Hand-over after Tuesday's visit.

The customer imports toys and supplies one large supermarket chain, which reopens the price every spring. He needs a dancing toy robot with lights for children from three years. It plays a tune, stands on its feet, drops into the splits, spins round on the spot and gets up again by itself. Its arms move with it, and a lit propeller turns on its head. Face and hands light up too.

- Volume: 200,000 a year.
- Price: 3.80 euros ex works, boxed, without cells. The chain will ask for less next year.
- The chain changes colours each season, and nobody will pay for new tools to do that.
- Box: the toy stands in the chain's box, 230 high, 160 wide and 80 mm deep inside.
- Mass: under 350 g with cells.
- Supply: 4.5 V from household cells that any supermarket sells, with at least 4 hours of dancing on a set.
- Show: one full dance in 6 seconds or less, with at least one and a half turns in the splits. Shoppers try it on the shelf, and a slow toy stays there.
- Floors: tables, laminate and tiles.
- Children will hold an arm, a leg or the propeller while it runs. Nothing may break, overheat or hurt.
- It must pass EN 71-1, with its drop test, and EN 62115. The cells must be out of a child's reach.

For our planning: we mould plastics, stamp and form strip and wire, print and spray, sew, populate boards and assemble by hand. Motors, die castings, rubber parts, turned parts, loudspeakers, fasteners and packaging come from our usual suppliers.

---

The hard part is not the dancing but the getting up. A toy of about 305 g (3.0 N) has to lift itself out of the splits on its own legs, on 4.5 V, at a price that leaves little for machinery.

One motor or several? Separate motors for limbs, spin and propeller would be easy to program, but each brings a reducer, a driver and leads. At 3.80 euros I take one 130-size brushed motor and let gears do the choreography. The spin never needs switching: the body stands on a small cone that the gearbox turns all the time. When the cone is on the floor, friction holds it and the body goes round. When the legs lift the body, the cone turns idly in the air.

**Getting up from the splits**

A crank with 5 mm throw moves one slider up and down by 10 mm. Four pins on the slider work in forks at the roots of the limbs. Four separate links would do the same with more pieces and more play. The levers set the swing: 10.5 mm at the hips gives 2 × atan(5/10.5) = 51°, and 9.2 mm at the shoulders gives 57°. The hip pivot is 41.5 mm up when the toy sits on the cone and 59.6 mm up on flat soles, so it rises 18 mm. The feet leave the floor once the legs are 44° out from standing. A hip lever of 13 mm would swing them only 42°, and the cone would never carry the toy.

While the legs lean, only the inner edge of each foot touches. I make that edge a straight runner, fore and aft, with a 5 mm radius.

Now the torque. At mid-stroke each radian of leg swing lifts the toy 27 mm and drags the feet 53 mm. With floor friction of 0.5 that is 3.0 × 27 + 1.5 × 53 = 161 N mm per radian. The slider moves 10.5 mm per radian of leg and 6.1 mm per radian of crank, so the crank needs 161 × 6.1 / 10.5 = 94 N mm. Rubbing in guides and pivots brings that to an estimated 135 to 165. The motor gives 0.7 N mm at 4,400 rpm. Through 356 to 1 and five meshes at 90 % that is 147 N mm at 12.4 rpm: one dance in 4.9 s. The motor has reserve up to its 4 N mm stall, but the crank's clutch passes only about 200 N mm, so I want this measured early.

The ratio also sets the turns. The cone runs at 4,400 / 66 = 67 rpm, and carries the toy for 132° of each crank turn, or 1.8 s: two turns. Two things make this so. The link is only 7.5 mm long, so the slider lingers at the bottom; with a very long link the toy would sit for about 90° and make 1.3 turns. And the last two stages have 9 and 31 teeth. With 10 and 30 there too the ratio is 270, the turns fall to 1.5 with nothing in hand, and the crank gets only 112 N mm.

**Three cells, a gearbox and a belly**

Three cells in series give 4.5 V. I estimate 0.35 A running. AAA cells, at about 0.9 Ah, last 2.6 hours; AA cells, at about 1.8 Ah, last 5. So AA it is, and they fix the torso. Laid across, they take 55 mm with their contacts, and the ends would come through the back where it rounds off at the sides. Upright and side by side at 15.6 mm pitch they fit a bay 46 mm wide. The flat gearbox stands in front of them, with crank and slider on its face, which also balances the cells' mass about the cone. The motor stands in the chest, shaft down, on a crown wheel.

Head and torso are one front and one rear shell in ABS, mostly 2 mm thick, parted in an upright plane square to the limbs' axes. Polystyrene is cheaper, but I don't trust it in the drop test. At this volume the plastic pieces are injection moulded, except for a nylon bush cut from tube, as a rule with 1° of draft on walls and 0.6° on ribs and bosses. Arms, legs and gearbox also split in that plane, so they need no slides. Tubes on the rear pelvis and shoulder covers are the limbs' axles, and the screws inside them also close the body: four there and four in the head.

Belly panel, ears, chest button, door ornament and necklace are separate mouldings. A new season is then a change of granulate.

The gears are acetal, module 0.5, mostly on 2 mm steel axles. The last mesh carries 200 N mm / 7.75 mm = 26 N. On a 4.7 mm face that is about 37 MPa at the tooth root; on the 1.6 mm of the fast wheels it would be over 100, which acetal doesn't stand.

**When a child holds on**

A stalled motor would put 0.84 N m on the crank and strip that mesh. So the crank has a ratchet clutch: a spring presses eight 40° ramps together. At their tops it pushes with 35 N, and 35 × 4.85 × tan 40° = 142 N mm; friction brings the slip to about 200. Ramps of 25° would give 79 and might let go during a normal rise. The cone has a lighter clutch of that kind. The propeller's pinion is only pressed on its driver and slips at about 5 N mm on the propeller, or 0.11 N at a blade's tip. A resettable fuse in the motor's lead trips at 0.5 A.

At the crank's dead centres its clutch can't give, because the slider can't turn the crank. For the arms I use conical pins in V-grooves, on 1.6 mm wings that spring aside: the arm clicks off and later clicks in again. The legs carry the toy, so I first gave them straight 4.4 mm pins on stiff 3.2 mm wings, which don't give.

**Light on a turning propeller**

Button cells in the blades would be a hazard and a cost. Instead the steel shaft is plus, and a brass sleeve on a nylon bush round it is minus. Two bronze wipers feed them, and a narrow board in the clear polycarbonate blades carries the lamps. The hand lamps have plain wires through the shoulders, gripped by ribs on both sides. One board in the head carries voice chip, transistors, switch and keyed sockets. The motor, the 28 mm speaker, the lamps and the switch are bought.

**Putting it together**

Most shafts are pressed up first, while both ends can be backed. The gearbox is filled from behind, except for the crank and its shaft, and closed with four screws. The rear shell gets its contacts, pelvis and shoulder covers from behind. Then it lies on its back and takes speaker, board, bracket, gearbox, limbs and ears, all from the front. Leads are plugged in, and link and slider go on last, where they can be seen and greased. The front shell closes it, and all closing screws go in from behind. In use only the battery door opens; it has a catch and a captive screw.

**Against the note**

- Box: met; 208 high, 142 wide and 67 deep, packed standing with the arms down and the propeller turned sideways.
- Mass: 305 g by estimate against 350; met, to be confirmed on the scales.
- Supply: met, 4.5 V. Four hours: about 5 by estimate, to be tested.
- Dance: met with fresh cells, 4.9 s at the motor's rated speed; missed with tired ones. Six seconds take 3,560 rpm, and under load that needs about 3.8 V, or 1.27 V a cell, which alkaline cells fall below well before they are empty. The motor needs a faster winding, held back by the board while the cells are fresh, and its fuse and the four hours must then be reckoned again, as it draws more current. Turns: met, two, if the cone doesn't slip.
- Floors: to be tested. A rubber play mat, with friction above about 0.8, will make the crank's clutch ratchet.
- Held arms and propeller: to be tested, with the motor's heat while a clutch slips. The gaps at the limbs' roots must be checked for pinched fingers through the whole swing. Held legs: not met. The weak spot is a leg forced at a dead centre; I expect it to bear about 30 N on the foot, and a child can pull harder. Before release the legs too need pins that click out, well below that force but above what getting up takes; this has to be tried, as a leg may then let go in a hard landing. The model below still has the straight leg pins, which don't click out.
- Cells out of reach: met in normal use; the door's screw needs a screwdriver. That the door stays shut when the toy is dropped isn't shown yet, and belongs in the drop test.
- Standards and drop test: to be tested.
- Colours: met by the separate trims.
- Price: not costed. One motor, moulded gears and slide-free shells serve it; the number of small mouldings works against it. It has to be costed before tools are ordered, with next year's lower price in mind.

design.py (build123d, millimetres) builds the pieces and their assembly, and ends with product, the parts list, where each made piece names the folder of its shop programs. Its other words: bodies: what moves as one, the first standing still; joins: how the copies of a body hold; joints: a tree, each at 0 in the pose drawn; stops: copies that meet at the end of a range; loops: pins that close a linkage; couples: gears, screws, belts and cables; cables: drawn only; order: each copy with the way it comes from, and how far; show: about six seconds of the product at work; bends: pressed aside as the other moves; yearly: how many are made in a year; spec: the ratings, loads, sizes and flows of such a product; drives: what moves each axis; tools: tool points with their payload. Part 1 of 3:

FILE: design.py
"""Dancing toy robot: one motor spins it on a cone, swings arms and legs and turns a lit propeller."""

import functools
import math

from build123d import *


FRONT, REAR = -1, 1  # the two sides of the seam, along y
DRAFT, STEEP = 1.0, 0.6  # on walls; on ribs, bosses and pins
WALL, DOOR_WALL, THIN = 2, 1.8, 1.4  # the last is for arms, lugs and inner walls
TRIM, GAP = 1.2, 0.1  # black and green trims, and their gap to the shell

# Screws: pan-head tapping screws, 2.3 mm
PILOT, CLEAR, WELL, BOSS, TUBE, SEAT = 1.8, 2.5, 4.8, 4.8, 6.8, 1.5

# Skins, in rows: place, from and to across, depth to the front and to the rear, fullness in front and behind (2 is an ellipse)
TORSO = tuple((z, -half, half, *rest) for z, half, *rest in (
    (23.5, 7, 7, 7, 2.2, 2.2), (25, 13, 12.5, 12.5, 2.2, 2.2), (28, 19.5, 18, 18, 2.3, 2.3), (34, 26, 24.3, 24.3, 2.4, 2.4),
    (41, 31, 28.3, 28.5, 2.5, 2.5), (48, 34.5, 30, 30.3, 2.5, 2.5), (56, 36.5, 30.5, 31, 2.4, 2.5), (62, 36.3, 30.3, 30.8, 2.3, 2.6),
    (70, 33.5, 29.7, 30, 2.3, 2.7), (78, 31.7, 28.8, 29.3, 2.3, 2.8), (86, 32, 27.8, 28.7, 2.3, 2.9), (95, 32.3, 26.2, 27.8, 2.4, 3.1),
    (103, 32.2, 23.8, 26, 2.4, 3.1), (108, 30, 21, 23, 2.3, 2.9), (111.5, 24.5, 17.8, 19, 2.2, 2.5), (114, 18.5, 14.5, 15.5, 2.1, 2.2),
    (116.5, 17, 13.3, 14.6, 2.1, 2.1), (120, 17, 13, 14.5, 2.1, 2.1)))
HALF_HEAD = ((12, 112.6, 170.4, 25.8, 28.4, 2.2, 2.2), (24, 115, 166, 22.6, 23.8, 2.1, 2.1), (33, 119.3, 159.4, 18.8, 19, 2, 2), (39, 124, 152, 14, 14, 2, 2))
HEAD = (*((-x, *rest) for x, *rest in reversed(HALF_HEAD)), (0, 112, 171.5, 26.8, 30, 2.2, 2.2), *HALF_HEAD)
LEG = ((-55, -3.8, 35.6, 22, 22, 2.5, 2.5), (-50, -4.7, 34, 21, 21, 2.5, 2.5), (-40, -6.5, 30.7, 19.4, 19.3, 2.4, 2.4), (-30, -8.3, 28, 18.4, 18, 2.3, 2.3),
       (-22, -9.3, 24.8, 17, 16.5, 2.3, 2.3), (-12, -9.9, 18.6, 14.5, 14, 2.3, 2.3), (2, -9.9, 12, 11, 11, 2.3, 2.3))
FOOT_X, SOLE_Z, INSTEP_Z = 16, -59.6, -45.6
FOOT = tuple((z, -half - more, half, front, rear, 2.3, 2.3) for z, half, more, front, rear in (
    (-60, 12.6, 3.5, 18, 20.4), (-58.2, 15.4, 3.5, 21, 22.2), (-55.2, 17, 3, 22.8, 22.8), (-52, 17.2, 1.5, 22.6, 21.6), (-48.5, 15.4, 0, 20.4, 19), (-44.5, 13.2, 0, 16.6, 16.4)))
RUNNER_X, RUNNER_R = -17.1, 5  # the foot is cut back on its inner side to a straight runner, on which the robot rises
ARM = ((6, 9.8), (13, 8.6), (19, 8.8), (25.5, 10.5), (33, 12.4), (41, 14.2), (46, 14.5), (49.1, 13.9))  # along the arm, radius
ARM_END, CUFF_X, ARM_SCREW = 51, 25.5, (36, 3.5)
BUMPS, BUMP_X, BUMP_R, BUMP_SIZE = 8, 43, 12, (6.8, 13)

# Axes. Limb angles count from plumb; the robot stands in the splits, with the crank at the bottom.
SHOULDER, HIP = (36, 97.5), (27, 41.5)
ARM_ANGLE = 84
THROW = 5
ARM_LEVER, LEG_LEVER = 9.2, 10.5  # from a pivot to the line in which the slider's pin moves
ARM_SWING, LEG_SWING = (2 * math.degrees(math.atan(THROW / lever)) for lever in (ARM_LEVER, LEG_LEVER))
ROOT_Y, LUG_Y = 5.3, 5.6  # half the width of a limb's root, and of the slot that it swings in
CAP_Y = LUG_Y + THIN
ARM_ROOT, SHOULDER_R, SHOULDER_H = 12.2, 11.3, 8.5
LEG_ROOT, HIP_R, HIP_H = 13.6, 12.9, 11.5
LEG_PIN = 4.4
# An arm's pin is a cone in a V-groove. Forced with 1 to 3 N on the hand, it springs the slider's wing aside and clicks out; it clicks in again when the two next meet.
ARM_PIN, ARM_PIN_DEEP, ARM_PIN_FLANK = 5, 2, 45

# Ribs in both halves of arm and torso pinch the hand lamps' wires on either side of the shoulder
ARM_GRIP, TORSO_GRIP, GRIP_T, GRIP_NOTCH, WIRE_EXIT = (29, -3), (17.5, 109), 1.2, (1.8, 0.8), 208
# The wires leave an arm's root between these angles. The window stays open to the torso when the arm is clicked off its pin and lifted until the hand meets the ear
WIRE_WINDOW = (172, 230)

# Outlines on the skin, as the right half from the middle outward
VISOR = ((0, 162.6), (10, 161.8), (19, 158.8), (25, 152), (27.3, 140), (26, 128), (22, 120), (14.5, 117.3), (7, 117.5), (0, 117.7))
HIP_LINE = ((24.3, 45.3), (28, 50.3), (31, 56.5), (34, 61.3), (39, 64.3))
BELLY_LINE = ((0, 34.7), (10, 36.2), (18, 40.2), HIP_LINE[0])
BELLY_TOP, DOT_Z, DOT_PITCH, DOT_D = (14.8, 56.3), 46, 11.8, 6
CHEST_Z, BUTTON_D, COLLAR_D, RING_D, PAD_R, PAD_ANGLE = 80.5, 13.8, 16.4, 32.6, (10, 14.2), 28
STRAP = ((0, 63.7), (8.6, 66), (14.8, 72.3), (16.9, 81), (15, 88.7), (11.7, 96), (11.6, 103), (13.2, 106.5), (15.4, 108.9))
STRAP_W, CORD_D = 2.4, 1.6
CORD = ((14.2, -20.3, 107.8), (16.2, -18.5, 109.7), (19.4, -15.2, 110.9), (21.9, -11.5, 111.7), (22.7, -6.5, 112.7), (22.5, 0, 113.2), (20.7, 6.8, 113.4), (15.6, 12.8, 113.6), (8.3, 16.2, 113.8), (0.6, 17.2, 113.9))
STRAP_PEG, CORD_PEG, PEG_D, PEG_HOLE = STRAP[6], (3, 113.9), 1.3, 1.26  # pegs hold the straps to the chest, and the cord's ends to the back of the neck
EYE, EYE_R, PUPIL_D = (11.7, 140), (4.5, 6.8), 5
BROW, MOUTH = ((3.8, 147.2), (11.5, 152.8), (20.3, 148.7)), (5.7, 128.4, 124)
EAR, EAR_TILT, EAR_R, EAR_HOLE = (34, 138.7), 5, 17.8, 14.6
HEAD_SCREWS = tuple((way * 24, z) for way in (-1, 1) for z in (125.5, 160))
CROWN_Z = 172

# Leg details, in the standing leg's frame
LEG_SCREWS = ((13.5, -12.6), (0.6, -31.5), (27, -41.5))
KNEE, KNEE_TILT, KNEE_SIZE = (8.6, -25.6), 12, (26.6, 17.8)
ANKLE = ((-8, -49.4), (4, -48.2), (15, -46.6), (26, -47.8), (38, -51.6))
FOOT_PEGS, FOOT_PEG_Z, FOOT_PEG_D = (-3.2, 3.2), -42, 2

# Battery bay for three AA cells (IEC R6, 14.5 x 50.5)
CELL_D, CELL_MAX, CELL_L, CELL_PITCH, CELL_Y = 14.3, 14.5, 50.3, 15.6, 15.5
BAY_X, BAY_Z, BAY_FLOOR, DOOR_TOP = 23.3, (48, 103), 8.1, 106
CONTACT_T, CONTACT_W, CONTACT_TOP, TAG_W, TAG_L, FLOOR_T = 0.3, 11, 19.4, 3.2, 2.4, 1.2
DOOR_SCREW, DOOR_THUMB, DOOR_TAB_X, LUG_SEAT = (-13.4, 44.2), (13, 44.2), 10.5, 24
DOOR_SCREW_L, DOOR_NECK, DOOR_NECK_D, RETAINER_D = 12, 7, 1.7, 4.4  # the screw is captive: a nylon retainer rides on its neck, under the lug
CATCH_W, CATCH_T, CATCH_Z, CATCH_Y, BARB, THUMB_W = 7.4, 1, (43.2, 45.8), 15, 0.7, 4.8  # the catch is a U with its legs at CATCH_Z and its bend at CATCH_Y
GATE_MARK = (0, 41)
ORNAMENT_Z, ORNAMENT_R, ORNAMENT_Y, ORNAMENT_SCREW_X, ORNAMENT_SEAT, ORNAMENT_FOOT = 83, 19.5, 30, 15.5, 24.9, 26.1

# Inside the head
SOUND_Z, SOUND_RINGS = 151.4, ((6, 5.6, 3.9), (12, 11.5, 8))
SPEAKER_Y, SPEAKER_Z = 16, 150
SWITCH_Z, SWITCH_FLOOR, SWITCH_TRAVEL = 129, 23.4, 4
BOARD_SIZE, BOARD_T, BOARD_Y, BOARD_SCREW_X = (38, 17), 1.6, 12.3, 13.5
BRACKET_Y, BRACKET_SCREWS = 6.6, ((-19, 150), (19, 150))
WIPER_X, SHAFT_WIPER_Z, SLEEVE_WIPER_Z, WIPER_T = 12, 151, 163, 0.2
FACE_LAMPS = ((-9, 142.5), (9, 142.5))

# Propeller
PROP_Z, PROP_SPAN, BLADE_W, HUB_R, TOP_Z, PROP_SCREW_X = 176.5, 90, 10.6, 10.5, 190, 41
TIP_SEAT, TIP_JOINT = -3.3, -2.1  # under the blades' seam: the tip screws' heads, and the faces that they clamp
PROP_BOSS_Z, PROP_BOSS_BORE = 2, 1.99  # the shaft's knurl gives the grip, as PC cracks under a tighter fit
STRIP_SIZE, STRIP_T = (74, 6.6), 0.8
SLEEVE_D, SLEEVE_WALL, SLEEVE_Z, BUSH_Z = 4.5, 0.4, (160, PROP_Z - STRIP_T), (157.6, 175)

# Gear train, module 0.5
MODULE, SHIFT, BACKLASH = 0.5, 0.3, 0.1
MOTOR_TEETH, PINION_TEETH, WHEEL_TEETH, PROP_TEETH, SPIN_TEETH = 9, 10, 30, 18, 22
SLOW_PINION, SLOW_WHEEL = 9, 31  # the crank's last two stages: the splits last for more than a full turn on the cone
FINAL_W, CLUTCH_RIM = 5.7, 4.7  # the last mesh is wide enough for the clutch's slipping torque
WHEEL_W, PINION_W, AXLE_D, AXLE_Y = 1.6, 2.5, 2, (-15.9, 5.1)
PRESS_BORE, RUN_BORE, SPIN_D = 1.95, 2.1, 3
STAGE = MODULE * (PINION_TEETH + WHEEL_TEETH) / 2
SLOW_STAGE = STAGE - 0.05  # the load on these two meshes takes up their bearings' play
CRANK_Z, FIRST_Z = 56.5, 68
SECOND = (math.sqrt(STAGE**2 - ((FIRST_Z - CRANK_Z) / 2) ** 2), (FIRST_Z + CRANK_Z) / 2)
FOURTH = (-SLOW_STAGE * math.cos(math.radians(25)), CRANK_Z + SLOW_STAGE * math.sin(math.radians(25)))
SPIN_Z = CRANK_Z - MODULE * (WHEEL_TEETH - 2 * SHIFT)
SECOND_Y, THIRD_Y, FOURTH_Y, CLUTCH_Y = -11, -9, -7, -4.7  # front faces of the wheels
MOTOR_Y, MOTOR_Z = -9.7, 81.2
MOTOR_D, MOTOR_FLATS, MOTOR_L = 20.1, 15.1, 25  # 130-size can

# Gearbox and slider
CASE_WALL, CASE_Y = 1.3, (-15.5, 6.7)
CASE_ROOM = ((8.5, 33.4, 2), (8.5, 50.3, 3), (17.5, 56.1, 4), (17.5, 71, 4), (10.2, 77.8, 3), (10.2, MOTOR_Z + MOTOR_L + 0.1, 0.5))
CASE_SCREWS = tuple((way * x, z) for way in (-1, 1) for x, z in ((7.1, 29.6), (14.3, 95)))
CASE_MOUNTS = ((-21.8, 65), (21.8, 65))
STEM_Z, WASHER_T, NOSE_D = 24.5, 0.5, 8.4  # the top of the cone's stem, the washer on it, and the gearbox's nose on that
SPIN_SHAFT_Z, PROP_SHAFT_Z = (16.9, 38.4), (71.4, 187)
SPIN_SEAT, MAST_SEAT, FLOAT = 33.5, 108.5, 0.15  # the gearbox's thrust faces for the hanging cone and the propeller's shaft, and a shaft's end float
CASE_LUG, SPIGOT_D, SPIGOT_H = 2.5, 4, 1  # two of the screw bosses reach into the front half's lugs and line the halves up
CROWN_RELIEF, CROWN_RELIEF_DEEP = (6, 4), 0.3  # a recess in the rear wall keeps it clear of the propeller's crown
SLIDER_Y, SLIDER_T, WING_Y = -17.5, 2, -5.8  # rear faces of its plate and its wings
ARM_WING_T, LEG_WING_T = 1.6, 3.2  # the arms' wings spring; the legs' are stiff, and run along the gearbox's sides, which take their side load
SLIDER_PLAY, WING_X = 0.1, 10.1
SLIDER_X, FLANGE_W = 21.4, 2  # half its width, and the flanges along its sides
GUIDE_X, GUIDE_Z, GUIDE_D = 14.3, (58.5, 71.2), 4.6
CRANK_R, CRANK_PIN, SQUARE = 7.6, 4.6, 2.4
LINK_L, LINK_T, LINK_PIN = 7.5, 1.8, 4  # so short a link makes the slider dwell at the bottom, for two turns on the cone
CONE = ((15.2, 2), (14.2, 6), (12, 12), (9.3, 17.4), (6.6, 21))
CONE_R = 18


# ---------------------------------------------------------------- forms that many pieces use


def lean(height, angle=DRAFT):
    return abs(height) * math.tan(math.radians(angle))


def polar(radius, angle, about=(0, 0)):
    return about[0] + radius * math.cos(math.radians(angle)), about[1] + radius * math.sin(math.radians(angle))


def both(half):
    """A right half, and its mirror image in reverse."""
    return [*half, *((-p[0], *p[1:]) for p in reversed(half) if p[0])]


def blend(rows, count):
    """Rows at even steps, on curves that pass through the given ones without overshooting."""
    steps = [math.hypot(b[0] - a[0], max(abs(v - u) for u, v in zip(a[1:5], b[1:5]))) for a, b in zip(rows, rows[1:])]
    rates = [[(v - u) / h for u, v in zip(a, b)] for a, b, h in zip(rows, rows[1:], steps)]
    slopes = [rates[0], *([2 * p * q / (p + q) if p * q > 0 else 0 for p, q in zip(a, b)] for a, b in zip(rates, rates[1:])), rates[-1]]
    out = []
    for i in range(count):
        s, k = i * sum(steps) / (count - 1), 0
        while k < len(steps) - 1 and s > steps[k]:
            s, k = s - steps[k], k + 1
        t, h = s / steps[k], steps[k]
        out.append([(1 + 2 * t) * (1 - t) ** 2 * a + t * (1 - t) ** 2 * h * p + t * t * (3 - 2 * t) * b + t * t * (t - 1) * h * q
                    for a, b, p, q in zip(rows[k], rows[k + 1], slopes[k], slopes[k + 1])])
    return out


def sunk(rows, inset):
    """The rows of the surface that lies inset below a skin."""
    rows, out = blend(rows, round(1.5 * len(rows)) + 2), []
    for k, row in enumerate(rows):
        a, b = rows[max(k - 1, 0)], rows[min(k + 1, len(rows) - 1)]
        flares = [math.atan2(way * (b[i] - a[i]), b[0] - a[0]) for i, way in ((1, -1), (2, 1), (3, 1), (4, 1))]
        rise = inset * sum(map(math.sin, flares)) / 4
        cuts = [(inset - rise * math.sin(flare)) / math.cos(flare) for flare in flares]
        out.append((row[0] + rise, row[1] + cuts[0], row[2] - cuts[1], row[3] - cuts[2], row[4] - cuts[3], *row[5:]))
    return out


@functools.cache
def skin(rows, side, inset=0.0):
    """One side of a lofted body, with draft at the seam and running a little past it. The head's rows lie along x, the others along z."""
    sections = []
    for place, low, high, *rest in sunk(rows, inset):
        (depth, full), points = rest[side == REAR :: 2], []
        for angle in range(-18, 199, 18):
            c, s = polar(1, angle)
            r = (abs(c) ** full + abs(s) ** full) ** (-1 / full)
            across = (low + high) / 2 + r * c * ((high - low) / 2 - lean(depth) * r * s)
            points.append(Vector(place, side * depth * r * s, across) if rows is HEAD else Vector(across, side * depth * r * s, place))
        sections.append(Wire([Edge.make_spline(points, parameters=list(range(len(points)))), Edge.make_line(points[-1], points[0])]))
    return Solid.make_loft(sections)


def depth_at(rows, side, place, across):
    """The y of a skin above a point of the seam's plane."""
    _, low, high, *rest = min(blend(rows, 400), key=lambda row: abs(row[0] - place))
    depth, full = rest[side == REAR :: 2]
    return side * depth * (1 - abs((2 * across - low - high) / (high - low)) ** full) ** (1 / full)


def outline(*runs):
    """A closed wire in the seam's plane. A run of two points is straight, of three an arc, of more a curve; straight lines close the gaps."""
    runs, edges = [[Vector(x, 0, z) for x, z in run] for run in runs], []
    for run, after in zip(runs, runs[1:] + runs[:1]):
        edges.append(Edge.make_line(*run) if len(run) == 2 else Edge.make_three_point_arc(*run) if len(run) == 3 else Edge.make_spline(run))
        if (run[-1] - after[0]).length > 1e-6:
            edges.append(Edge.make_line(run[-1], after[0]))
    return Wire(edges)


def loop(points):
    return Wire([Edge.make_spline([Vector(x, 0, z) for x, z in points], periodic=True)])


def cutter(wire, centre, y0, y1, k0=1.0, k1=1.0):
    """An outline drawn out along y, and scaled about its centre by k0 and k1 at the two ends for draft and gaps."""
    x, z = centre
    return Solid.make_loft([wire.transform_geometry(Matrix([[k, 0, 0, x * (1 - k)], [0, k, 0, y], [0, 0, k, z * (1 - k)]])) for y, k in ((y0, k0), (y1, k1))], ruled=True)


def rounded(corners, y, grow, least):
    """A polygon (x, z, radius) with round corners at y, grown outward."""
    points = [Vector(x, y, z) for x, z, _ in corners]
    hand = math.copysign(1, sum(a.X * b.Z - b.X * a.Z for a, b in zip(points, points[1:] + points[:1])))
    arcs = []
    for k, (point, corner) in enumerate(zip(points, corners)):
        u, v = (points[k - 1] - point).normalized(), (points[(k + 1) % len(points)] - point).normalized()
        convex, half, middle = math.copysign(1, hand * (v.X * u.Z - v.Z * u.X)), math.radians(u.get_angle(v) / 2), (u + v).normalized()
        point, r = point - middle * (convex * grow / math.sin(half)), max(corner[2] + convex * grow, least if convex > 0 else 0.1)
        arcs.append((point + u * (r / math.tan(half)), point + middle * (r / math.sin(half) - r), point + v * (r / math.tan(half))))
    return [edge for arc, after in zip(arcs, arcs[1:] + arcs[:1]) for edge in (Edge.make_three_point_arc(*arc), Edge.make_line(arc[2], after[0]))]


def slab(corners, y0, y1, grow=0.0, draft=DRAFT):
    """A rounded polygon drawn out from y0 to y1; it narrows by its draft, or widens by a negative one."""
    slope = lean(y1 - y0, abs(draft))
    if draft < 0:
        y0, y1, grow = y1, y0, grow + slope
    face, way = Face(Wire(rounded(corners, y0, grow, slope + 0.1))), Vector(0, y1 - y0, 0)
    face = face if face.normal_at().dot(way) > 0 else -face
    return Solid.extrude_taper(face, way, abs(draft)) if draft else Solid.extrude(face, way)


def oblong(x, z, wide, high, r=0.3):
    return [(x + i * wide / 2, z + j * high / 2, r) for i, j in ((-1, -1), (1, -1), (1, 1), (-1, 1))]


def brick(x0, x1, y0, y1, z0, z1):
    return Solid.make_box(abs(x1 - x0), abs(y1 - y0), abs(z1 - z0), Plane((min(x0, x1), min(y0, y1), min(z0, z1))))


def turned(*runs):
    """A body turned about z from runs of (radius, z): of two points straight, of more a curve."""
    ends = [(0, runs[-1][-1][1]), (0, runs[0][0][1])]
    return Solid.revolve(Face(outline(*runs, ends)), 360, Axis.Z)


def stepped(*steps):
    """A body turned about z from (z, diameter) pairs."""
    points = [(0, 0, steps[0][0]), *((d / 2, 0, z) for z, d in steps), (0, 0, steps[-1][0])]
    return Solid.revolve(Face(Wire.make_polygon(points)), 360, Axis.Z)


def along_y(at, y=0.0, side=REAR):
    """Turns a piece's z toward that side, at a point (x, z)."""
    return Location((at[0], y, at[1]), (-90 * side, 0, 0))


def rod(at, y0, y1, d, draft=STEEP):
    """A boss or core pin along y: d across at its free end y0, growing by its draft toward y1."""
    return along_y(at) * stepped((y0, d), (y1, d + 2 * lean(y1 - y0, draft)))


def pilot(at, y0, y1):
    """A tapping screw's hole from its mouth y0, with a lead-in."""
    way = math.copysign(1, y1 - y0)
    return along_y(at) * stepped((y0 - way * 0.1, CLEAR + 0.1), (y0 + way * 0.4, PILOT + 0.05), (y1, PILOT + 0.05 - 2 * lean(y1 - y0, STEEP)))


def screw_well(at, seat, outside):
    """The well in which a screw's head bears at y = seat, and the hole for its shank."""
    way = math.copysign(1, outside - seat)
    return along_y(at) * stepped((seat - way * (SEAT + 0.2), CLEAR), (seat, CLEAR), (seat, WELL - 0.2), (outside, WELL - 0.2 + 2 * lean(outside - seat, STEEP)))


def grip_notch(at):
    return slab(oblong(*at, GRIP_T + 1, GRIP_NOTCH[0]), GRIP_NOTCH[1], -1, draft=0)


def dome(at, side, r, high, inset=0.0):
    """The black cover of a pivot; its hollow opens through the base."""
    curve = [((r - inset) * math.cos(math.radians(a)) - 0.15 * math.sin(math.radians(2 * a)), CAP_Y + 0.05 + (high - inset) * math.sin(math.radians(a))) for a in range(0, 90, 15)]
    curve.append((0, CAP_Y + 0.05 + high - inset))
    base = CAP_Y + 0.05 - inset
    runs = [[(0, base), (r - inset, base)], curve]
    return along_y(at, 0, side) * Rot(0, 0, 180 if at[0] > 0 else 0) * Solid.revolve(Face(outline(*runs)), 360, Axis.Z)


def pair(at):
    return (-at[0], at[1]), at


def far_side(side, y=0.0):
    """All that lies beyond the seam, seen from that side."""
    return brick(-150, 150, side * y, -side * 80, -100, 250)


def common(first, *others):
    for other in others:
        first = Part(first.intersect(other).solids())
    return first


def mirrored(piece):
    with BuildPart() as other:
        add(piece.mirror(Plane.YZ))
    return other.part


# ---------------------------------------------------------------- head and torso


def bib(side, shrink=0.0, belly=True):
    """What stays white of the torso: all above the pelvis and, in front, above the belly panel."""
    left = [(-x, z) for x, z in reversed(HIP_LINE)]
    if side == FRONT and belly:
        (x, z), (u, v) = BELLY_TOP, HIP_LINE[0]
        corner = [(x - 1.5, z), (x - 0.1, z - 0.3), (x + 1, z - 1.15)]
        middle = [[(-p, q) for p, q in reversed(corner)], corner]
    else:
        middle = [[(-x, z) for x, z in reversed(BELLY_LINE[1:])] + list(BELLY_LINE)]
    wire, k = outline(left, *middle, HIP_LINE, [(60, 130), (-60, 130)]), 1 - shrink / 35
    return cutter(wire, (0, 75), -side * 12, side * 36, k + 0.008, k - 0.018)


def seam_strip(grow=0.0):
    """The white edge that shows between the two halves of the pelvis, above the hips."""
    return brick(-50, 50, -THIN - grow, THIN + grow, HIP[1] + 6, 70)


def visor_cutter(gap=0.0):
    k = 1 - gap / 25
    return cutter(loop(both(VISOR)), (0, EYE[1]), -3, -30, k - 0.015, k + 0.01)


def at_ear(way):
    """The ear's frame: z points out of the head."""
    return Location((way * EAR[0], 0, EAR[1]), (0, way * (90 + EAR_TILT), 0))


@functools.cache
def head_form(side, inset):
    with BuildPart() as form:
        add(skin(HEAD, side, inset))
        for way in (-1, 1):
            add(at_ear(way) * Rot(-side * DRAFT, 0, 0) * brick(-40, 40, -40, 40, -min(inset, THIN), 20), mode=Mode.SUBTRACT)
    return form.part


@functools.cache
def shell_form(side, inset, under, step):
    """Head and torso down to inset; beneath the trims, and from step inside the white's edge, down to under."""
    with BuildPart() as form:
        add(skin(TORSO, side, inset))
        add(bib(side, step) if inset else bib(side).fuse(seam_strip()), mode=Mode.INTERSECT)
        add(skin(TORSO, side, under))
        add(head_form(side, inset))
    return form.part


@functools.cache
def shell_room(side):
    return shell_form(side, WALL, TRIM + GAP + THIN, THIN)


def rim(inset):
    """The outline of head and torso in the seam, at that depth in the wall."""
    torso, head = sunk(TORSO, inset), sunk(HEAD, inset)
    return Face(outline([(r[2], r[0]) for r in torso], [(r[1], r[0]) for r in reversed(torso)])).fuse(
        Face(outline([(r[0], r[1]) for r in head], [(r[0], r[2]) for r in reversed(head)]))).faces()[0]


def lip(outer, inner, high):
    """The stepped lip on the seam, between hips and shoulders and over the crown."""
    band = Solid.extrude(rim(outer), (0, -high, 0)).cut(Pos(0, 1, 0) * Solid.extrude(rim(inner), (0, -high - 2, 0))) if inner else Solid.extrude(rim(outer), (0, -high, 0))
    end = 0 if inner else 0.3
    return common(band, Compound([brick(-45, 45, -3, 1, 66 - end, 83 + end), *(brick(way * (11 - end), way * (29 + end), -3, 1, 150, 175) for way in (-1, 1))]))


def shell_blank(side):
    """A hollow half of head and torso, with the lugs and slots of the four pivots and the seats of the ears."""
    with BuildPart() as half:
        add(shell_form(side, 0, TRIM + GAP, 0))
        add(stepped((CROWN_Z - 3.2, 19.4), (CROWN_Z - 0.4, 18.6), (CROWN_Z, 5)).rotate(Axis.Z, -90 * side))
        for at, r in ((SHOULDER, SHOULDER_R), (HIP, HIP_R)):
            add([rod(p, side * CAP_Y, side * LUG_Y, 2 * r - 0.3) for p in pair(at)])
        add(shell_room(side), mode=Mode.SUBTRACT)
        add([common(rod(p, side * LUG_Y, side * 26, TUBE + 2.6), skin(TORSO, side, 2)) for p in pair(HIP)])
        add([common(slab(oblong(x, z + 2, GRIP_T, 8.4), -side, side * 24, draft=-STEEP), skin(TORSO, side, WALL / 2)) for x, z in pair(TORSO_GRIP)])
        add([far_side(side), *(grip_notch(at) for at in pair(TORSO_GRIP) if side == REAR)], mode=Mode.SUBTRACT)
        for at, r in ((SHOULDER, ARM_ROOT), (HIP, LEG_ROOT)):
            add([rod(p, side * LUG_Y, -side, 2 * r + 0.7, 2) for p in pair(at)], mode=Mode.SUBTRACT)
            add([rod(p, side * (LUG_Y - 1), side * 26, (TUBE + 0.4 if side == REAR else BOSS + 0.3)) for p in pair(at)], mode=Mode.SUBTRACT)
        add([at_ear(way) * stepped((-THIN - 1, 2 * EAR_HOLE), (1, 2 * EAR_HOLE)) for way in (-1, 1)], mode=Mode.SUBTRACT)
        add([stepped((CROWN_Z - 6, SLEEVE_D + 0.3), (CROWN_Z + 1, SLEEVE_D + 0.3)), stepped((20, NOSE_D + 0.4), (30, NOSE_D + 0.4))], mode=Mode.SUBTRACT)
    return half.part


def chest_pads(grow):
    """The six windows of the necklace, and the white pads that show in them."""
    inner, outer, wires = PAD_R[0] - grow, PAD_R[1] + grow, []
    for middle in range(30, 390, 60):
        arcs = [[polar(r, middle + way * k * (PAD_ANGLE / 2 + math.degrees(grow / r)), (0, CHEST_Z)) for k in (-1, 0, 1)] for r, way in ((inner, 1), (outer, -1))]
        wires.append(Solid.extrude(Face(outline(*arcs)), (0, -36, 0)))
    return wires


def necklace_tabs(grow=0.0):
    r = STRAP[3][0]
    return [oblong(x, z, wide + 2 * grow, high + 2 * grow) for x, z, wide, high in ((-r, CHEST_Z - 1, 1.4, 5), (r, CHEST_Z - 1, 1.4, 5), (0, STRAP[0][1], 6, 1.4))]


def dots():
    return [(k * DOT_PITCH, DOT_Z) for k in (-1, 0, 1)]


BUTTON_Y = depth_at(TORSO, FRONT, CHEST_Z, 0) + 0.2
MASK_BACK, LEDGE_W = 2.45, 1.8  # the face lies on a ledge that runs all round its opening


def make_front_shell():
    with BuildPart() as shell:
        add(shell_blank(FRONT))
        add(lip(WALL / 2 - 0.05, 0, 1.2), mode=Mode.SUBTRACT)
        # screw bosses in the head; the lower two are tied to the cheeks and carry the face
        for x, z in HEAD_SCREWS:
            way = math.copysign(1, x)
            rib = slab(oblong(x + way * 0.5, z - 5.5, 1.7, 10), -18, -1.5, draft=STEEP)
            add(common(rod((x, z), 0, -26, BOSS).fuse(rib) if z < EYE[1] else rod((x, z), 0, -26, BOSS), head_form(FRONT, WALL / 2)))
        add(common(head_layer(WALL / 2, MASK_BACK + THIN, visor_cutter(-WALL)), far_side(REAR, -8.5)).cut(visor_cutter(LEDGE_W)))
        add([pilot(at, 0, depth_at(HEAD, FRONT, *at) + 5) for at in HEAD_SCREWS], mode=Mode.SUBTRACT)
        add(visor_cutter().cut(skin(HEAD, FRONT, MASK_BACK + 0.03)), mode=Mode.SUBTRACT)
        # chest: six pads, the button's collar and the necklace's slots
        add([common(pad, skin(TORSO, FRONT, -0.9)).cut(skin(TORSO, FRONT, WALL / 2)) for pad in chest_pads(0)])
        add(rod((0, CHEST_Z), BUTTON_Y - 1.1, BUTTON_Y + 1.3, COLLAR_D, 0))
        add([rod((0, CHEST_Z), BUTTON_Y, BUTTON_Y - 3, BUTTON_D + 0.15), rod((0, CHEST_Z), -22, -32, 4.1, 0)], mode=Mode.SUBTRACT)
        add([*(slab(tab, -20, -34, draft=0) for tab in necklace_tabs()), *(rod(at, -17, -30, PEG_HOLE, 0) for at in pair(STRAP_PEG))], mode=Mode.SUBTRACT)
        # three studs that show through the belly panel
        add([common(rod(at, -33, -22, DOT_D - 0.2), skin(TORSO, FRONT, -0.4)).cut(skin(TORSO, FRONT, 2)) for at in dots()])
    return shell.part


def door_outline(grow=0.0):
    return oblong(0, (BAY_Z[0] + DOOR_TOP) / 2, 2 * (BAY_X + grow), DOOR_TOP - BAY_Z[0] + 2 * grow, 1)


def door_lug(at, grow=0.0):
    return oblong(at[0], at[1] + 1.2, 7.4 + 2 * grow, 9.4 + 2 * grow, 3.2 + grow)


def cell_places():
    """Each cell's x, and the way its plus end points."""
    return [(-CELL_PITCH, 1), (0, -1), (CELL_PITCH, 1)]


def bay_room():
    """Three troughs for the cells, a slot at each end for the contacts, and the door's opening."""
    low, high = BAY_Z
    with BuildPart() as room:
        add(slab(oblong(0, (low + high) / 2, 2 * BAY_X - 0.4, high - low, 0.6), BAY_FLOOR, 36, draft=-STEEP))
        for way in (-1, 1):  # dividers, which hold the contacts upright
            add(slab(oblong(way * CELL_PITCH / 2, (low + high) / 2, 1.2, high - low - 2.4), BAY_FLOOR - 1, CELL_Y + 2, draft=STEEP), mode=Mode.SUBTRACT)
        for z in (low + 14, high - 14):  # saddles
            saddle = slab(oblong(0, z, 2 * BAY_X + 2, 1.2), BAY_FLOOR - 1, CELL_Y - 3, draft=STEEP)
            add(saddle.cut(*(Pos(x, CELL_Y, 0) * stepped((low, CELL_MAX + 0.1), (high, CELL_MAX + 0.1)) for x, _ in cell_places())), mode=Mode.SUBTRACT)
    return room.part


def sound_holes():
    return [(wide * c, SOUND_Z + high * s) for count, wide, high in SOUND_RINGS for c, s in (polar(1, 360 * k / count) for k in range(count))]


def switch_pocket(grow=0.0):
    return oblong(0, SWITCH_Z, 15.6 + 2 * grow, 9.4 + 2 * grow, 4.5 + grow)


def contact_slots():
    """Where the contacts' tags pass the bay's floor."""
    return [(way * CELL_PITCH, z) for way in (-1, 1) for z in (BAY_Z[0] + 0.5, BAY_Z[1] - 0.5)]


def make_rear_shell():
    floor = BAY_FLOOR - FLOOR_T
    board_screws = pair((BOARD_SCREW_X, SWITCH_Z))
    with BuildPart() as shell:
        add(shell_blank(REAR))
        add(lip(WALL / 2 + 0.05, WALL - 0.1, 1))
        add(slab(door_outline(0.15), 14, 36, draft=-STEEP), mode=Mode.SUBTRACT)
        # inside the torso: the bay, the door's screw boss and the gearbox's two bosses
        with BuildPart(mode=Mode.PRIVATE) as inside:
            add(slab(oblong(0, sum(BAY_Z) / 2, 2 * BAY_X + 2.2, BAY_Z[1] - BAY_Z[0] + 2.6, 1.8), floor, 36, draft=-STEEP))
            add([slab(door_lug(at, 1.2), LUG_SEAT - THIN, 36, draft=-DRAFT) for at in (DOOR_SCREW, DOOR_THUMB)])
            add(rod(DOOR_SCREW, LUG_SEAT + SEAT - DOOR_SCREW_L - 1.8, LUG_SEAT - 1, BOSS + 0.8))
            add([rod(at, SEAT, floor + 0.5, BOSS) for at in CASE_MOUNTS])
            add(skin(TORSO, REAR, TRIM + GAP + 0.25), mode=Mode.INTERSECT)
            add(slab(door_outline(0.2), 14, 36, draft=-STEEP).cut(skin(TORSO, REAR, DOOR_WALL + 0.1)), mode=Mode.SUBTRACT)
        add(inside.part)
        add(bay_room(), mode=Mode.SUBTRACT)
        add([slab(door_lug(at, 0.15), LUG_SEAT, 36, draft=-DRAFT) for at in (DOOR_SCREW, DOOR_THUMB)], mode=Mode.SUBTRACT)
        add([slab(oblong(*at, 8.8, 3), CELL_Y + 2, 36, draft=-DRAFT) for at in pair((DOOR_TAB_X, BAY_Z[1] + 0.8))], mode=Mode.SUBTRACT)  # room for the door's tabs
        neck, tip = LUG_SEAT + SEAT - DOOR_NECK, LUG_SEAT + SEAT - DOOR_SCREW_L
        add(rod(DOOR_SCREW, LUG_SEAT - WASHER_T - 0.1, LUG_SEAT + 1, RETAINER_D + 0.2), mode=Mode.SUBTRACT)
        add([rod(DOOR_SCREW, neck, LUG_SEAT + 1, CLEAR + 0.2), pilot(DOOR_SCREW, neck, tip - 0.7), *(pilot(at, SEAT, BAY_FLOOR - 0.9) for at in CASE_MOUNTS)], mode=Mode.SUBTRACT)
        add(slab(oblong(DOOR_THUMB[0], sum(CATCH_Z) / 2, CATCH_W + 0.3, CATCH_Z[1] - CATCH_Z[0] + CATCH_T + 0.3, 0.2), LUG_SEAT - THIN - 0.5, LUG_SEAT + 1, draft=0), mode=Mode.SUBTRACT)  # the catch's window
        mark = depth_at(TORSO, REAR, GATE_MARK[1], GATE_MARK[0])
        add([along_y(GATE_MARK) * stepped((mark - 0.5, 1.2), (mark + 1, 4.2)), *(rod(at, 10, 22, PEG_HOLE, 0) for at in pair(CORD_PEG))], mode=Mode.SUBTRACT)
        add([slab(oblong(x, z, TAG_W + 0.2, 1, 0.1), floor - 1, BAY_FLOOR + 1, draft=0) for x, z in contact_slots()], mode=Mode.SUBTRACT)
        # inside the head: screw tubes, the speaker's ring, the switch's pocket, bosses for board and bracket
        with BuildPart(mode=Mode.PRIVATE) as inside:
            add([rod(at, 0, 32, TUBE) for at in HEAD_SCREWS])
            add([rod(at, BOARD_Y, 32, BOSS) for at in board_screws])
            add([rod(at, BRACKET_Y, 32, BOSS) for at in BRACKET_SCREWS])
            add(rod((0, SPEAKER_Z), SPEAKER_Y - 1.2, 32, 30.2).cut(rod((0, SPEAKER_Z), 33, SPEAKER_Y - 2, 26.4)))
            add(slab(switch_pocket(1.3), SWITCH_FLOOR - THIN, 32, draft=-DRAFT))
            add(head_form(REAR, WALL / 2), mode=Mode.INTERSECT)
        add(inside.part)
        add(rod((0, SPEAKER_Z), SPEAKER_Y, SPEAKER_Y - 2, 28.15), mode=Mode.SUBTRACT)
        add([screw_well(at, SEAT, 32) for at in HEAD_SCREWS], mode=Mode.SUBTRACT)
        add([pilot(at, y, depth_at(HEAD, REAR, *at) - 2.8) for places, y in ((board_screws, BOARD_Y), (BRACKET_SCREWS, BRACKET_Y)) for at in places], mode=Mode.SUBTRACT)
        add(slab(switch_pocket(), SWITCH_FLOOR, 34, draft=-4), mode=Mode.SUBTRACT)
        add(slab(oblong(0, SWITCH_Z, 8.8 + SWITCH_TRAVEL, 6.9, 3.2), SWITCH_FLOOR - 2, SWITCH_FLOOR + 1, draft=0), mode=Mode.SUBTRACT)
        add([rod(at, SPEAKER_Y + 2, 34, 1.3, 0) for at in sound_holes()], mode=Mode.SUBTRACT)
    return shell.part


def door_catch():
    """The U-spring below the door, with a barb on each side of its thumb tab."""
    (low, high), x, t, hook = CATCH_Z, DOOR_THUMB[0], CATCH_T / 2, LUG_SEAT - THIN - 0.1
    draft = lean(LUG_SEAT - CATCH_Y, STEEP)
    with BuildPart() as catch:
        with BuildSketch(Plane.YZ.offset(x)) as side:
            Polygon((LUG_SEAT + SEAT, high - t - draft), (LUG_SEAT + SEAT, BAY_Z[0] + 2), (LUG_SEAT, BAY_Z[0] + 2), (LUG_SEAT, high + t), (CATCH_Y, high + t - draft), (CATCH_Y, low - t + draft),
                    (LUG_SEAT + SEAT, low - t), (LUG_SEAT + SEAT, low + t), (CATCH_Y + CATCH_T, low + t + draft), (CATCH_Y + CATCH_T, high - t - 2 * draft), align=None)
            fillet(side.vertices().group_by(Axis.X)[0], 1.2)
        extrude(amount=CATCH_W / 2, both=True)
        for way in (-1, 1):
            with BuildSketch(Plane.YZ.offset(x + way * (CATCH_W / 2 - 0.55))):
                Polygon((hook - 2.6, low), (hook - 2.6, low - t + draft), (hook - 0.4, low - t - BARB), (hook, low - t - BARB), (hook, low), align=None)
            extrude(amount=0.55, both=True)
        add(slab(oblong(x, low - 0.7, THUMB_W, 2.4, 1), LUG_SEAT + 1.2, LUG_SEAT + 2.4))
    return catch.part


def make_battery_door():
    with BuildPart() as door:
        add(skin(TORSO, REAR))
        add(rod((0, ORNAMENT_Z), ORNAMENT_Y, 20, 25.6, 2))  # platform under the ornament
        add(slab(door_outline(), 36, 12, grow=-0.2, draft=-STEEP), mode=Mode.INTERSECT)
        add([skin(TORSO, REAR, DOOR_WALL), rod((0, ORNAMENT_Z), ORNAMENT_Y - DOOR_WALL, 19, 22.4, 2)], mode=Mode.SUBTRACT)
        add(along_y((0, ORNAMENT_Z)) * stepped((ORNAMENT_Y - 0.5, 7.4), (ORNAMENT_Y + 1.2, 7), (ORNAMENT_Y + 1.2, 3), (ORNAMENT_Y + 0.6, 2.6)))
        add([along_y(at) * stepped((ORNAMENT_Y - 0.5, 3.3), (ORNAMENT_Y + 1.6, 3.1), (ORNAMENT_Y + 1.6, 1.3), (ORNAMENT_Y + 1.3, 1.1)) for at in pair((4.6, ORNAMENT_Z))])
        # the screw's lug, with a rim round its head, and the catch
        add([slab(door_lug(DOOR_SCREW), LUG_SEAT, LUG_SEAT + SEAT + 1), door_catch()])
        add([common(slab(oblong(at[0], BAY_Z[0] + 1.1, 7.5, 2.1), LUG_SEAT, 34, draft=-STEEP), skin(TORSO, REAR, WALL / 2)) for at in (DOOR_SCREW, DOOR_THUMB)])
        add([rod(DOOR_SCREW, LUG_SEAT - 1, LUG_SEAT + 2, CLEAR, 0), rod(DOOR_SCREW, LUG_SEAT + SEAT, LUG_SEAT + SEAT + 2, WELL + 0.2)], mode=Mode.SUBTRACT)
        # two tabs that hook under the shell's edge
        for way in (-1, 1):
            under = depth_at(TORSO, REAR, DOOR_TOP, DOOR_TAB_X + 4) - 2.6
            add(common(slab(oblong(way * DOOR_TAB_X, DOOR_TOP - 0.7, 8, 1.4), under - 2.4, 27, draft=-STEEP), skin(TORSO, REAR, WALL / 2)))
            add(slab(oblong(way * DOOR_TAB_X, DOOR_TOP - 0.1, 7.6, 2.4), under - 2.4, under - 1.2))
        # two ribs that keep the cells down, and seats for the ornament's screws
        with BuildPart(mode=Mode.PRIVATE) as inside:
            add([slab(oblong(0, z, 2 * BAY_X - 2.6, 1.3), CELL_Y + CELL_MAX / 2 + 0.3, 34, draft=-STEEP) for z in (ORNAMENT_Z - 15, ORNAMENT_Z + 14)])
            add([rod(at, ORNAMENT_SEAT, 32, TUBE) for at in pair((ORNAMENT_SCREW_X, ORNAMENT_Z))])
            add(skin(TORSO, REAR, WALL / 2), mode=Mode.INTERSECT)
        add(inside.part)
        add([screw_well(at, ORNAMENT_FOOT, 34) for at in pair((ORNAMENT_SCREW_X, ORNAMENT_Z))], mode=Mode.SUBTRACT)
    return door.part


def ring_about_y(at, corners):
    return along_y(at) * Solid.revolve(Face(Wire.make_polygon([(r, 0, y) for r, y in corners])), 360, Axis.Z)


def make_ornament():
    """A green wheel with four spokes and four nozzles, on the door."""
    centre, top = (0, ORNAMENT_Z), ORNAMENT_Y + 3.6
    screws = pair((ORNAMENT_SCREW_X, ORNAMENT_Z))
    turns = [along_y(centre) * Rot(0, 0, angle) * along_y(centre).inverse() for angle in range(45, 360, 90)]
    with BuildPart() as ornament:
        add(ring_about_y(centre, [(13.15, 22), (13.25, top - 0.6), (14, top), (17, top), (ORNAMENT_R - 0.2, top - 2.2), (ORNAMENT_R, 22)]))
        add([turn * slab(oblong(20.3, ORNAMENT_Z, 6.2, 7.8, 1.2), 18, top - 2.3, grow=0.3, draft=3) for turn in turns])
        add([turn * rod((23.6, ORNAMENT_Z), top - 3, 18, 3.2, 2) for turn in turns])
        add(ring_about_y(centre, [(14.4, 17), (14.6, top - THIN), (16.5, top - THIN), (18, top - 2.8), (18.3, 17)]), mode=Mode.SUBTRACT)
        add([turn * slab(oblong(19.2, ORNAMENT_Z, 5.6, 5.4, 1), 17, top - 3.6, draft=2) for turn in turns], mode=Mode.SUBTRACT)
        add(ring_about_y(centre, [(7, ORNAMENT_Y), (7.2, top - 0.8), (9, top - 0.8), (9.8, top - 1.8), (9.9, ORNAMENT_Y)]))
        for turn in turns:
            add(turn * slab([(8.4, ORNAMENT_Z - 1.8, 0.3), (16.6, ORNAMENT_Z - 3, 0.5), (16.6, ORNAMENT_Z + 3, 0.5), (8.4, ORNAMENT_Z + 1.8, 0.3)], top - 1.9, top + 0.6, draft=4))
            add(turn * along_y((14, ORNAMENT_Z)) * stepped((top, 3), (top + 1.1, 2.8), (top + 1.1, 1.2), (top + 0.7, 1)))
        add(common(skin(TORSO, REAR, -0.02), brick(-25, 25, 10, 40, 60, 106)), mode=Mode.SUBTRACT)
        add([rod(at, ORNAMENT_FOOT, top - 0.8, BOSS - 0.8) for at in screws])  # these stand in the door's wells
        add([rod(at, top - 1.1, 22, PILOT - 0.05) for at in screws], mode=Mode.SUBTRACT)
    return ornament.part


def head_layer(outer, inner, edge):
    return common(skin(HEAD, FRONT, outer), edge).cut(skin(HEAD, FRONT, inner))


def make_visor():
    with BuildPart() as visor:
        add(head_layer(0, TRIM, visor_cutter(0.05)))
    return visor.part


def face_openings():
    """Eyes, brows and mouth."""
    half, top, bottom = MOUTH
    with BuildSketch() as face:
        with Locations(*pair(EYE)):
            Circle(EYE_R[1])
            Circle(EYE_R[0], mode=Mode.SUBTRACT)
            Rectangle(1.4, 15, mode=Mode.SUBTRACT)
            Rectangle(15, 1.4, mode=Mode.SUBTRACT)
            Circle(PUPIL_D / 2)
        for way in (-1, 1):
            SlotArc(Edge.make_three_point_arc(*((way * x, z) for x, z in BROW)), 1.7)
    mouth = Face(outline(both([(half - 0.7, top), (half, top - 1.2), (half - 2, bottom + 0.8), (0, bottom)])))
    return [Solid.extrude(opening, (0, -32, 0)) for opening in (*(Plane.XZ * face.sketch).faces(), mouth)]


def make_face_mask():
    """A black screen behind the visor; the face shines through its openings."""
    with BuildPart() as mask:
        add(head_layer(TRIM + 0.05, MASK_BACK, visor_cutter(0.1)))
        add(face_openings(), mode=Mode.SUBTRACT)
        split(bisect_by=Plane.XZ.offset(12), keep=Keep.TOP)  # blunts the corners at the chin
    return mask.part


def make_diffuser():
    edge = [(7, 122.5, 3), (22.5, 135, 5), (22.5, 155, 6)]
    with BuildPart() as diffuser:
        add(head_layer(MASK_BACK + 0.05, MASK_BACK + 1.1, slab(both(edge), -5, -30)))
    return diffuser.part


def make_ear_ring():
    """Its groove takes the edge of both shells."""
    neck, back = EAR_HOLE - 0.1, -THIN - 0.5
    with BuildPart() as ring:
        with BuildSketch(Plane.XZ):
            with BuildLine():
                Polyline((EAR_R, 0.7), (EAR_R, 0.1), (neck, 0.05), (neck, back), (neck + 1.1, back - 0.05), (neck + 1.1, back - 1.1), (neck - 1.3, back - 1.1), (neck - 1.4, 1.6), (10, 3.6), (3, 3.6), (3, 4.9), (10.9, 4.9), (11, 5.7))
                ThreePointArc((11, 5.7), (14.7, 3.5), (EAR_R, 0.7))
            make_face()
        revolve(axis=Axis.Z)
    return ring.part


def make_ear_centre():
    with BuildPart() as centre:
        with BuildSketch(Plane.XZ):
            with BuildLine():
                Polyline((0, 7.4), (1.7, 7.3), (1.8, 3.4), (2.7, 3.4), (2.92, 3.7), (3.02, 7.4), (6.5, 6.6), (9.5, 5.3), (9.55, 4.9), (10.8, 4.9), (10.8, 5.9))
                ThreePointArc((10.8, 5.9), (5.6, 8.3), (1.5, 9))
                Polyline((1.5, 9), (0.9, 8.6), (0, 8.6), (0, 7.4))  # a dimple
            make_face()
        revolve(axis=Axis.Z)
    return centre.part


def strap_edges(wide):
    """The two edges of the strap that runs from the neck round the chest ring and back."""
    points = [(-x, z) for x, z in reversed(STRAP[1:])] + list(STRAP)
    edges = [[], []]
    for k, (x, z) in enumerate(points):
        (x0, z0), (x1, z1) = points[max(k - 1, 0)], points[min(k + 1, len(points) - 1)]
        across = math.degrees(math.atan2(z1 - z0, x1 - x0)) + 90
        for edge, way in zip(edges, (1, -1)):
            edge.append(polar(way * wide / 2, across, (x, z)))
    return edges[0], edges[1][::-1]


def necklace_peg(at, side, proud):
    y = depth_at(TORSO, side, at[1], at[0])
    return along_y(at, y, side) * stepped((-2.5, PEG_D - 0.4), (-2.2, PEG_D), (proud, PEG_D))

def make_necklace():
    centre = (0, CHEST_Z)
    with BuildPart() as necklace:
        with BuildPart(mode=Mode.PRIVATE) as bands:
            add(Solid.make_loft([outline(*strap_edges(STRAP_W + 2 * lean(30, STEEP) - 2 * lean(y, STEEP))).moved(Pos(0, y, 0)) for y in (-12, -36)], ruled=True))
            for outer, inner in ((RING_D, 2 * PAD_R[1] + 0.5), (2 * PAD_R[0] - 0.5, COLLAR_D + 0.2)):
                add(rod(centre, -15, -36, outer, 0).cut(rod(centre, -14, -37, inner, 0)))
            add(skin(TORSO, FRONT, -1.6), mode=Mode.INTERSECT)
        add(bands.part)
        add(common(rod(centre, -15, -36, RING_D - 1, 0).cut(rod(centre, -14, -37, COLLAR_D + 1.4, 0), *chest_pads(0.15)), skin(TORSO, FRONT, -1.15)))
        ridge = sum(PAD_R) / 2  # a ridge crosses the six spokes
        add(common(rod(centre, -15, -36, 2 * ridge + 1.2, 0).cut(rod(centre, -14, -37, 2 * ridge - 1.2, 0), *chest_pads(0.35)), skin(TORSO, FRONT, -1.45)))
        add(skin(TORSO, FRONT, -0.05), mode=Mode.SUBTRACT)
        add([common(slab(tab, -20, -34, draft=0), skin(TORSO, FRONT, -0.6)).cut(skin(TORSO, FRONT, WALL + 0.6)) for tab in necklace_tabs(0.03)])
        add([necklace_peg(at, FRONT, 0.6) for at in pair(STRAP_PEG)])
        # the straps run on as a cord round the neck, split at the back
        path = Edge.make_spline([Vector(p) for p in CORD])
        cord = Solid.sweep(Face(Wire.make_circle(CORD_D / 2, Plane(path @ 0, z_dir=path % 0))), path)
        add([cord, cord.mirror(Plane.YZ), *(necklace_peg(at, REAR, 1.4) for at in pair(CORD_PEG))])
    return necklace.part


def make_chest_button():
    with BuildPart() as button:
        add(stepped((-2.2, 3.6), (-1.9, 4.04), (0, 4.04), (0, BUTTON_D), (1.3, BUTTON_D - 0.1), (1.6, BUTTON_D - 0.7), (1.6, 10.4), (1.3, 9.8)))
        add(stepped((-2.3, 2), (0, 1.9)), mode=Mode.SUBTRACT)
    return button.part


def make_belly_panel():
    with BuildPart() as panel:
        add(skin(TORSO, FRONT))
        add(bib(FRONT, 0.05, belly=False), mode=Mode.INTERSECT)
        add([bib(FRONT, -GAP), skin(TORSO, FRONT, TRIM + 0.05), far_side(FRONT)], mode=Mode.SUBTRACT)
        add([rod(at, -33, -22, DOT_D - 0.1) for at in dots()], mode=Mode.SUBTRACT)
    return panel.part


def pivot_post(at, side, top):
    """The rear cover's tube is the limb's axle; the front cover's boss takes the screw."""
    return rod(at, -LUG_Y, top, TUBE) if side == REAR else rod(at, -LUG_Y, -top, BOSS)


def pivot_hole(at, side, high):
    return screw_well(at, -LUG_Y + SEAT, 30) if side == REAR else pilot(at, -LUG_Y, -CAP_Y - high + 1.5)


def pelvis_form(side, inset):
    with BuildPart() as form:
        add(skin(TORSO, side, inset))
        add(slab(oblong(0, TORSO[0][0] + 50, 120, 100), -side * 1, side * 34, -inset, STEEP), mode=Mode.INTERSECT)
        add([dome(at, side, HIP_R, HIP_H, inset) for at in pair(HIP)])
    return form.part


def pelvis(side):
    with BuildPart() as trim:
        add(pelvis_form(side, 0))
        add(pelvis_form(side, TRIM), mode=Mode.SUBTRACT)
        add([bib(side, -GAP, belly=False), seam_strip(GAP), far_side(side, 0.05), stepped((20, NOSE_D + 0.4), (30, NOSE_D + 0.4))], mode=Mode.SUBTRACT)
        add([rod(at, side * (CAP_Y + 0.1), -side, 2 * LEG_ROOT + 0.9, 2) for at in pair(HIP)], mode=Mode.SUBTRACT)
        for at in pair(HIP):
            post = pivot_post(at, side, 26)
            add(common(post, pelvis_form(side, TRIM / 2).fuse(rod(at, -side * 6, side * 12, 10))))
            add(pivot_hole(at, side, HIP_H), mode=Mode.SUBTRACT)
    return trim.part


def make_front_pelvis():
    return pelvis(FRONT)


def make_rear_pelvis():
    return pelvis(REAR)


@functools.cache
def shoulder_cover(side):
    """The left cover, about the shoulder's axis."""
    with BuildPart() as cover:
        add(dome(SHOULDER, side, SHOULDER_R, SHOULDER_H))
        add(dome(SHOULDER, side, SHOULDER_R, SHOULDER_H, TRIM), mode=Mode.SUBTRACT)
        add(skin(TORSO, side, -0.15), mode=Mode.SUBTRACT)
        add(pivot_post(SHOULDER, side, CAP_Y + SHOULDER_H - 0.9))
        add(pivot_hole(SHOULDER, side, SHOULDER_H), mode=Mode.SUBTRACT)
    with BuildPart() as centred:
        add(Pos(-SHOULDER[0], 0, -SHOULDER[1]) * cover.part)
    return centred.part


def make_left_front_shoulder():
    return shoulder_cover(FRONT)


def make_left_rear_shoulder():
    return shoulder_cover(REAR)


def make_right_front_shoulder():
    return mirrored(shoulder_cover(FRONT))


def make_right_rear_shoulder():
    return mirrored(shoulder_cover(REAR))


# ---------------------------------------------------------------- arms and legs

PIVOT = (0, 0)
ARM_FORK = 180 + ARM_SWING / 2 + 90 - ARM_ANGLE  # the fork's direction in the arm's frame
LEG_FORK = 180 - LEG_SWING / 2
LAMP_X, LENS_X = ARM_END - 5.3, ARM_END - 2.9  # flanges of the hand's lamp and lens


def along_x(side=REAR):
    """Turns z along the arm, with the seam of a turned body on the other side."""
    return Rot(0, 90, 0) * Rot(0, 0, -90 * side)


def root_drum(side, r, inset):
    return rod(PIVOT, side * (ROOT_Y - inset), -side * 3, 2 * (r - inset) - 0.2, DRAFT)


def leg_slot():
    return slab(oblong(LEG_LEVER + 2.5, 0, 10, LEG_PIN + 0.12, 2.2), 1, -ROOT_Y - 1, draft=-STEEP)


def arm_groove():
    deep = ARM_PIN_DEEP + 0.2
    return slab(oblong(ARM_LEVER + 3.2, 0, 12, ARM_PIN + 0.12, 2.5), deep - ROOT_Y, -ROOT_Y - 0.3, -lean(deep, ARM_PIN_FLANK), -ARM_PIN_FLANK)


def root_features(side, lever, fork, slot):
    """To add and to cut at a limb's root: its bearing tube and, in front, the fork for the slider's pin."""
    turn = Rot(0, -fork, 0)
    adds = [rod(PIVOT, 0, side * (ROOT_Y - 0.5), TUBE + 2.8)]
    cuts = [along_y(PIVOT, 0, side) * stepped((-1, TUBE + 0.62), (ROOT_Y - 0.3, TUBE + 0.49), (ROOT_Y + 0.1, TUBE + 1.3))]
    if side == FRONT:
        adds.append(turn * slab(oblong(lever - 0.7, 0, 5.8, LEG_PIN + 2.8, 1), -2, -ROOT_Y + 0.5, draft=-DRAFT))
        cuts.append(turn * slot)
    return adds, cuts


def limb_screws(places, side, inside, depths):
    """Bosses in the front half and wells in the rear half: to add, and to cut."""
    adds = [common(rod(at, 0, side * 30, BOSS if side == FRONT else TUBE), inside) for at in places]
    return adds, [pilot(at, 0, depth) if side == FRONT else screw_well(at, SEAT, 30) for at, depth in zip(places, depths)]


def arm_body(side, inset):
    curve = [(r - inset * 1.02, x) for x, r in ARM]
    end = [(12.4 - inset * 0.2, ARM_END - 0.4 - inset), (9, ARM_END - inset + 0.1)]
    if inset > 1:
        return along_x(side) * turned(curve, [(curve[-1][0], ARM_END - THIN - 0.2), (9, ARM_END - THIN + 0.1)])
    return along_x(side) * turned(curve, end)


def arm_form(side, inset):
    with BuildPart() as form:
        add(arm_body(side, inset))
        add(rod(PIVOT, -side * 12, side * 12, 2 * (SHOULDER_R + inset) + 0.3, DRAFT), mode=Mode.SUBTRACT)
        add(root_drum(side, ARM_ROOT, inset))
        if inset > 1:
            add(slab(oblong(ARM_ROOT, 0, 8, 9), -side * 2, side * (ROOT_Y - inset)))
    return form.part


def hand_bump():
    """One of the ovals round the hand."""
    wide, long = BUMP_SIZE
    with BuildPart() as bump:
        with BuildSketch(Plane.XZ):
            Ellipse(wide / 2, long / 2)
            split(bisect_by=Plane.YZ)
        revolve(axis=Axis.Z)
    return Pos(BUMP_X, 0, BUMP_R) * Rot(0, -5, 0) * along_x() * bump.part


def cuff_groove():
    r = dict(ARM)[CUFF_X]
    with BuildPart() as groove:
        with BuildSketch(Plane.XZ):
            Polygon((r - 0.4, CUFF_X), (r + 0.8, CUFF_X - 1.3), (r + 0.8, CUFF_X + 0.5), align=None)
        revolve(axis=Axis.Z)
    return groove.part


@functools.cache
def arm_half(side):
    """The left arm lies along +x from its pivot."""
    with BuildPart() as half:
        add(arm_form(side, 0))
        add([Rot(-side * angle, 0, 0) * hand_bump() for angle in range(0, 181, 360 // BUMPS)])
        add(along_x(side) * cuff_groove(), mode=Mode.SUBTRACT)
        add(arm_form(side, THIN), mode=Mode.SUBTRACT)
        screw_adds, screw_cuts = limb_screws([ARM_SCREW], side, arm_body(side, THIN / 2), [-10.4])
        root_adds, root_cuts = root_features(side, ARM_LEVER, ARM_FORK, arm_groove())
        add([*screw_adds, *root_adds])
        add(common(slab(oblong(LAMP_X + 1.6, 0, 1.1, 32), 0, side * 16, draft=-STEEP), arm_body(side, THIN / 2)))  # wall for the lamp
        add(common(slab(oblong(*ARM_GRIP, GRIP_T, 4.4), 0, side * 16, draft=-STEEP), arm_body(side, THIN / 2)))
        add([*screw_cuts, *root_cuts, far_side(side)], mode=Mode.SUBTRACT)
        add(along_x(side) * stepped((LAMP_X, 5.06), (LENS_X + 0.5, 5.06), (LENS_X + 0.5, 22), (ARM_END + 1, 22)), mode=Mode.SUBTRACT)
        if side == FRONT:  # key for the lens
            add(slab(oblong(LENS_X + 0.6, 0, 2.6, 1.8), -11.1, -13.4, draft=0))
        else:  # the lamp's wires leave here
            window = [(*polar(r, angle), 0.3) for r, angles in ((ARM_ROOT - 3, WIRE_WINDOW), (ARM_ROOT + 3, WIRE_WINDOW[::-1])) for angle in angles]
            add([grip_notch(ARM_GRIP), slab(window, -1, 2.6)], mode=Mode.SUBTRACT)
    return half.part


def make_left_front_arm():
    return arm_half(FRONT)


def make_left_rear_arm():
    return arm_half(REAR)


def make_right_front_arm():
    return mirrored(arm_half(FRONT))


def make_right_rear_arm():
    return mirrored(arm_half(REAR))


def lens_form(inset):
    """A smooth dome with four knobs."""
    with BuildPart() as form:
        add(turned([(10.85 - inset, -inset), (10.75 - inset, 3)], [(10.75 - inset, 3), (9.5 - inset, 5.6 - inset / 2), (6 - inset / 2, 8 - inset), (1, 9 - inset)]))
        for angle in range(45, 360, 90):
            add(Pos(*polar(7.4, angle)) * turned([(3.2 - inset, 3.2 - inset), (3 - inset, 6.4), (2.4 - inset * 0.9, 9.2 - inset / 2), (0.8 - inset / 2, 11 - inset)]))
    return form.part


def make_hand_lens():
    with BuildPart() as lens:
        add(lens_form(0))
        Cylinder(12, 1.2, align=(Align.CENTER, Align.CENTER, Align.MIN))
        add(lens_form(1.2), mode=Mode.SUBTRACT)
        add(brick(-1, 1, -11, -13, -1, 2), mode=Mode.SUBTRACT)  # notch for the arm's key
    return lens.part


def ankle_cutter(side, inset=0.0):
    points = [(x, z + inset) for x, z in ANKLE]
    return cutter(outline(points, [(ANKLE[-1][0], -80), (ANKLE[0][0], -80)]), (FOOT_X, -70), -side * 12, side * 30, 0.99, 1.03)


def leg_form(side, inset):
    with BuildPart() as form:
        add(skin(LEG, side, inset))
        add(rod(PIVOT, -side * 12, side * 22, 2 * (HIP_R + inset) + 0.3, DRAFT), mode=Mode.SUBTRACT)
        # the inner corner is cut back to clear the pelvis, the outer to clear the hip
        add(slab([(-16, -18.6, 0.2), (-2, -12, 0.2), (10, -0.6, 0.2), (20, -0.6, 0.2), (20, 9, 0.2), (-16, 9, 0.2)], -side * 12, side * 22, inset - 0.2, -DRAFT), mode=Mode.SUBTRACT)
        add(root_drum(side, LEG_ROOT, inset))
    return form.part


def at_knee():
    return Location((KNEE[0], 0, KNEE[1]), (0, -KNEE_TILT, 0))


def knee_pegs():
    return [polar(way * 5, KNEE_TILT, KNEE) for way in (-1, 1)]


def knee_groove(side):
    return (at_knee() * slab(oblong(0, 0, 60, 1.3), -side * 3, side * 26, draft=-DRAFT)).cut(skin(LEG, side, 0.55))
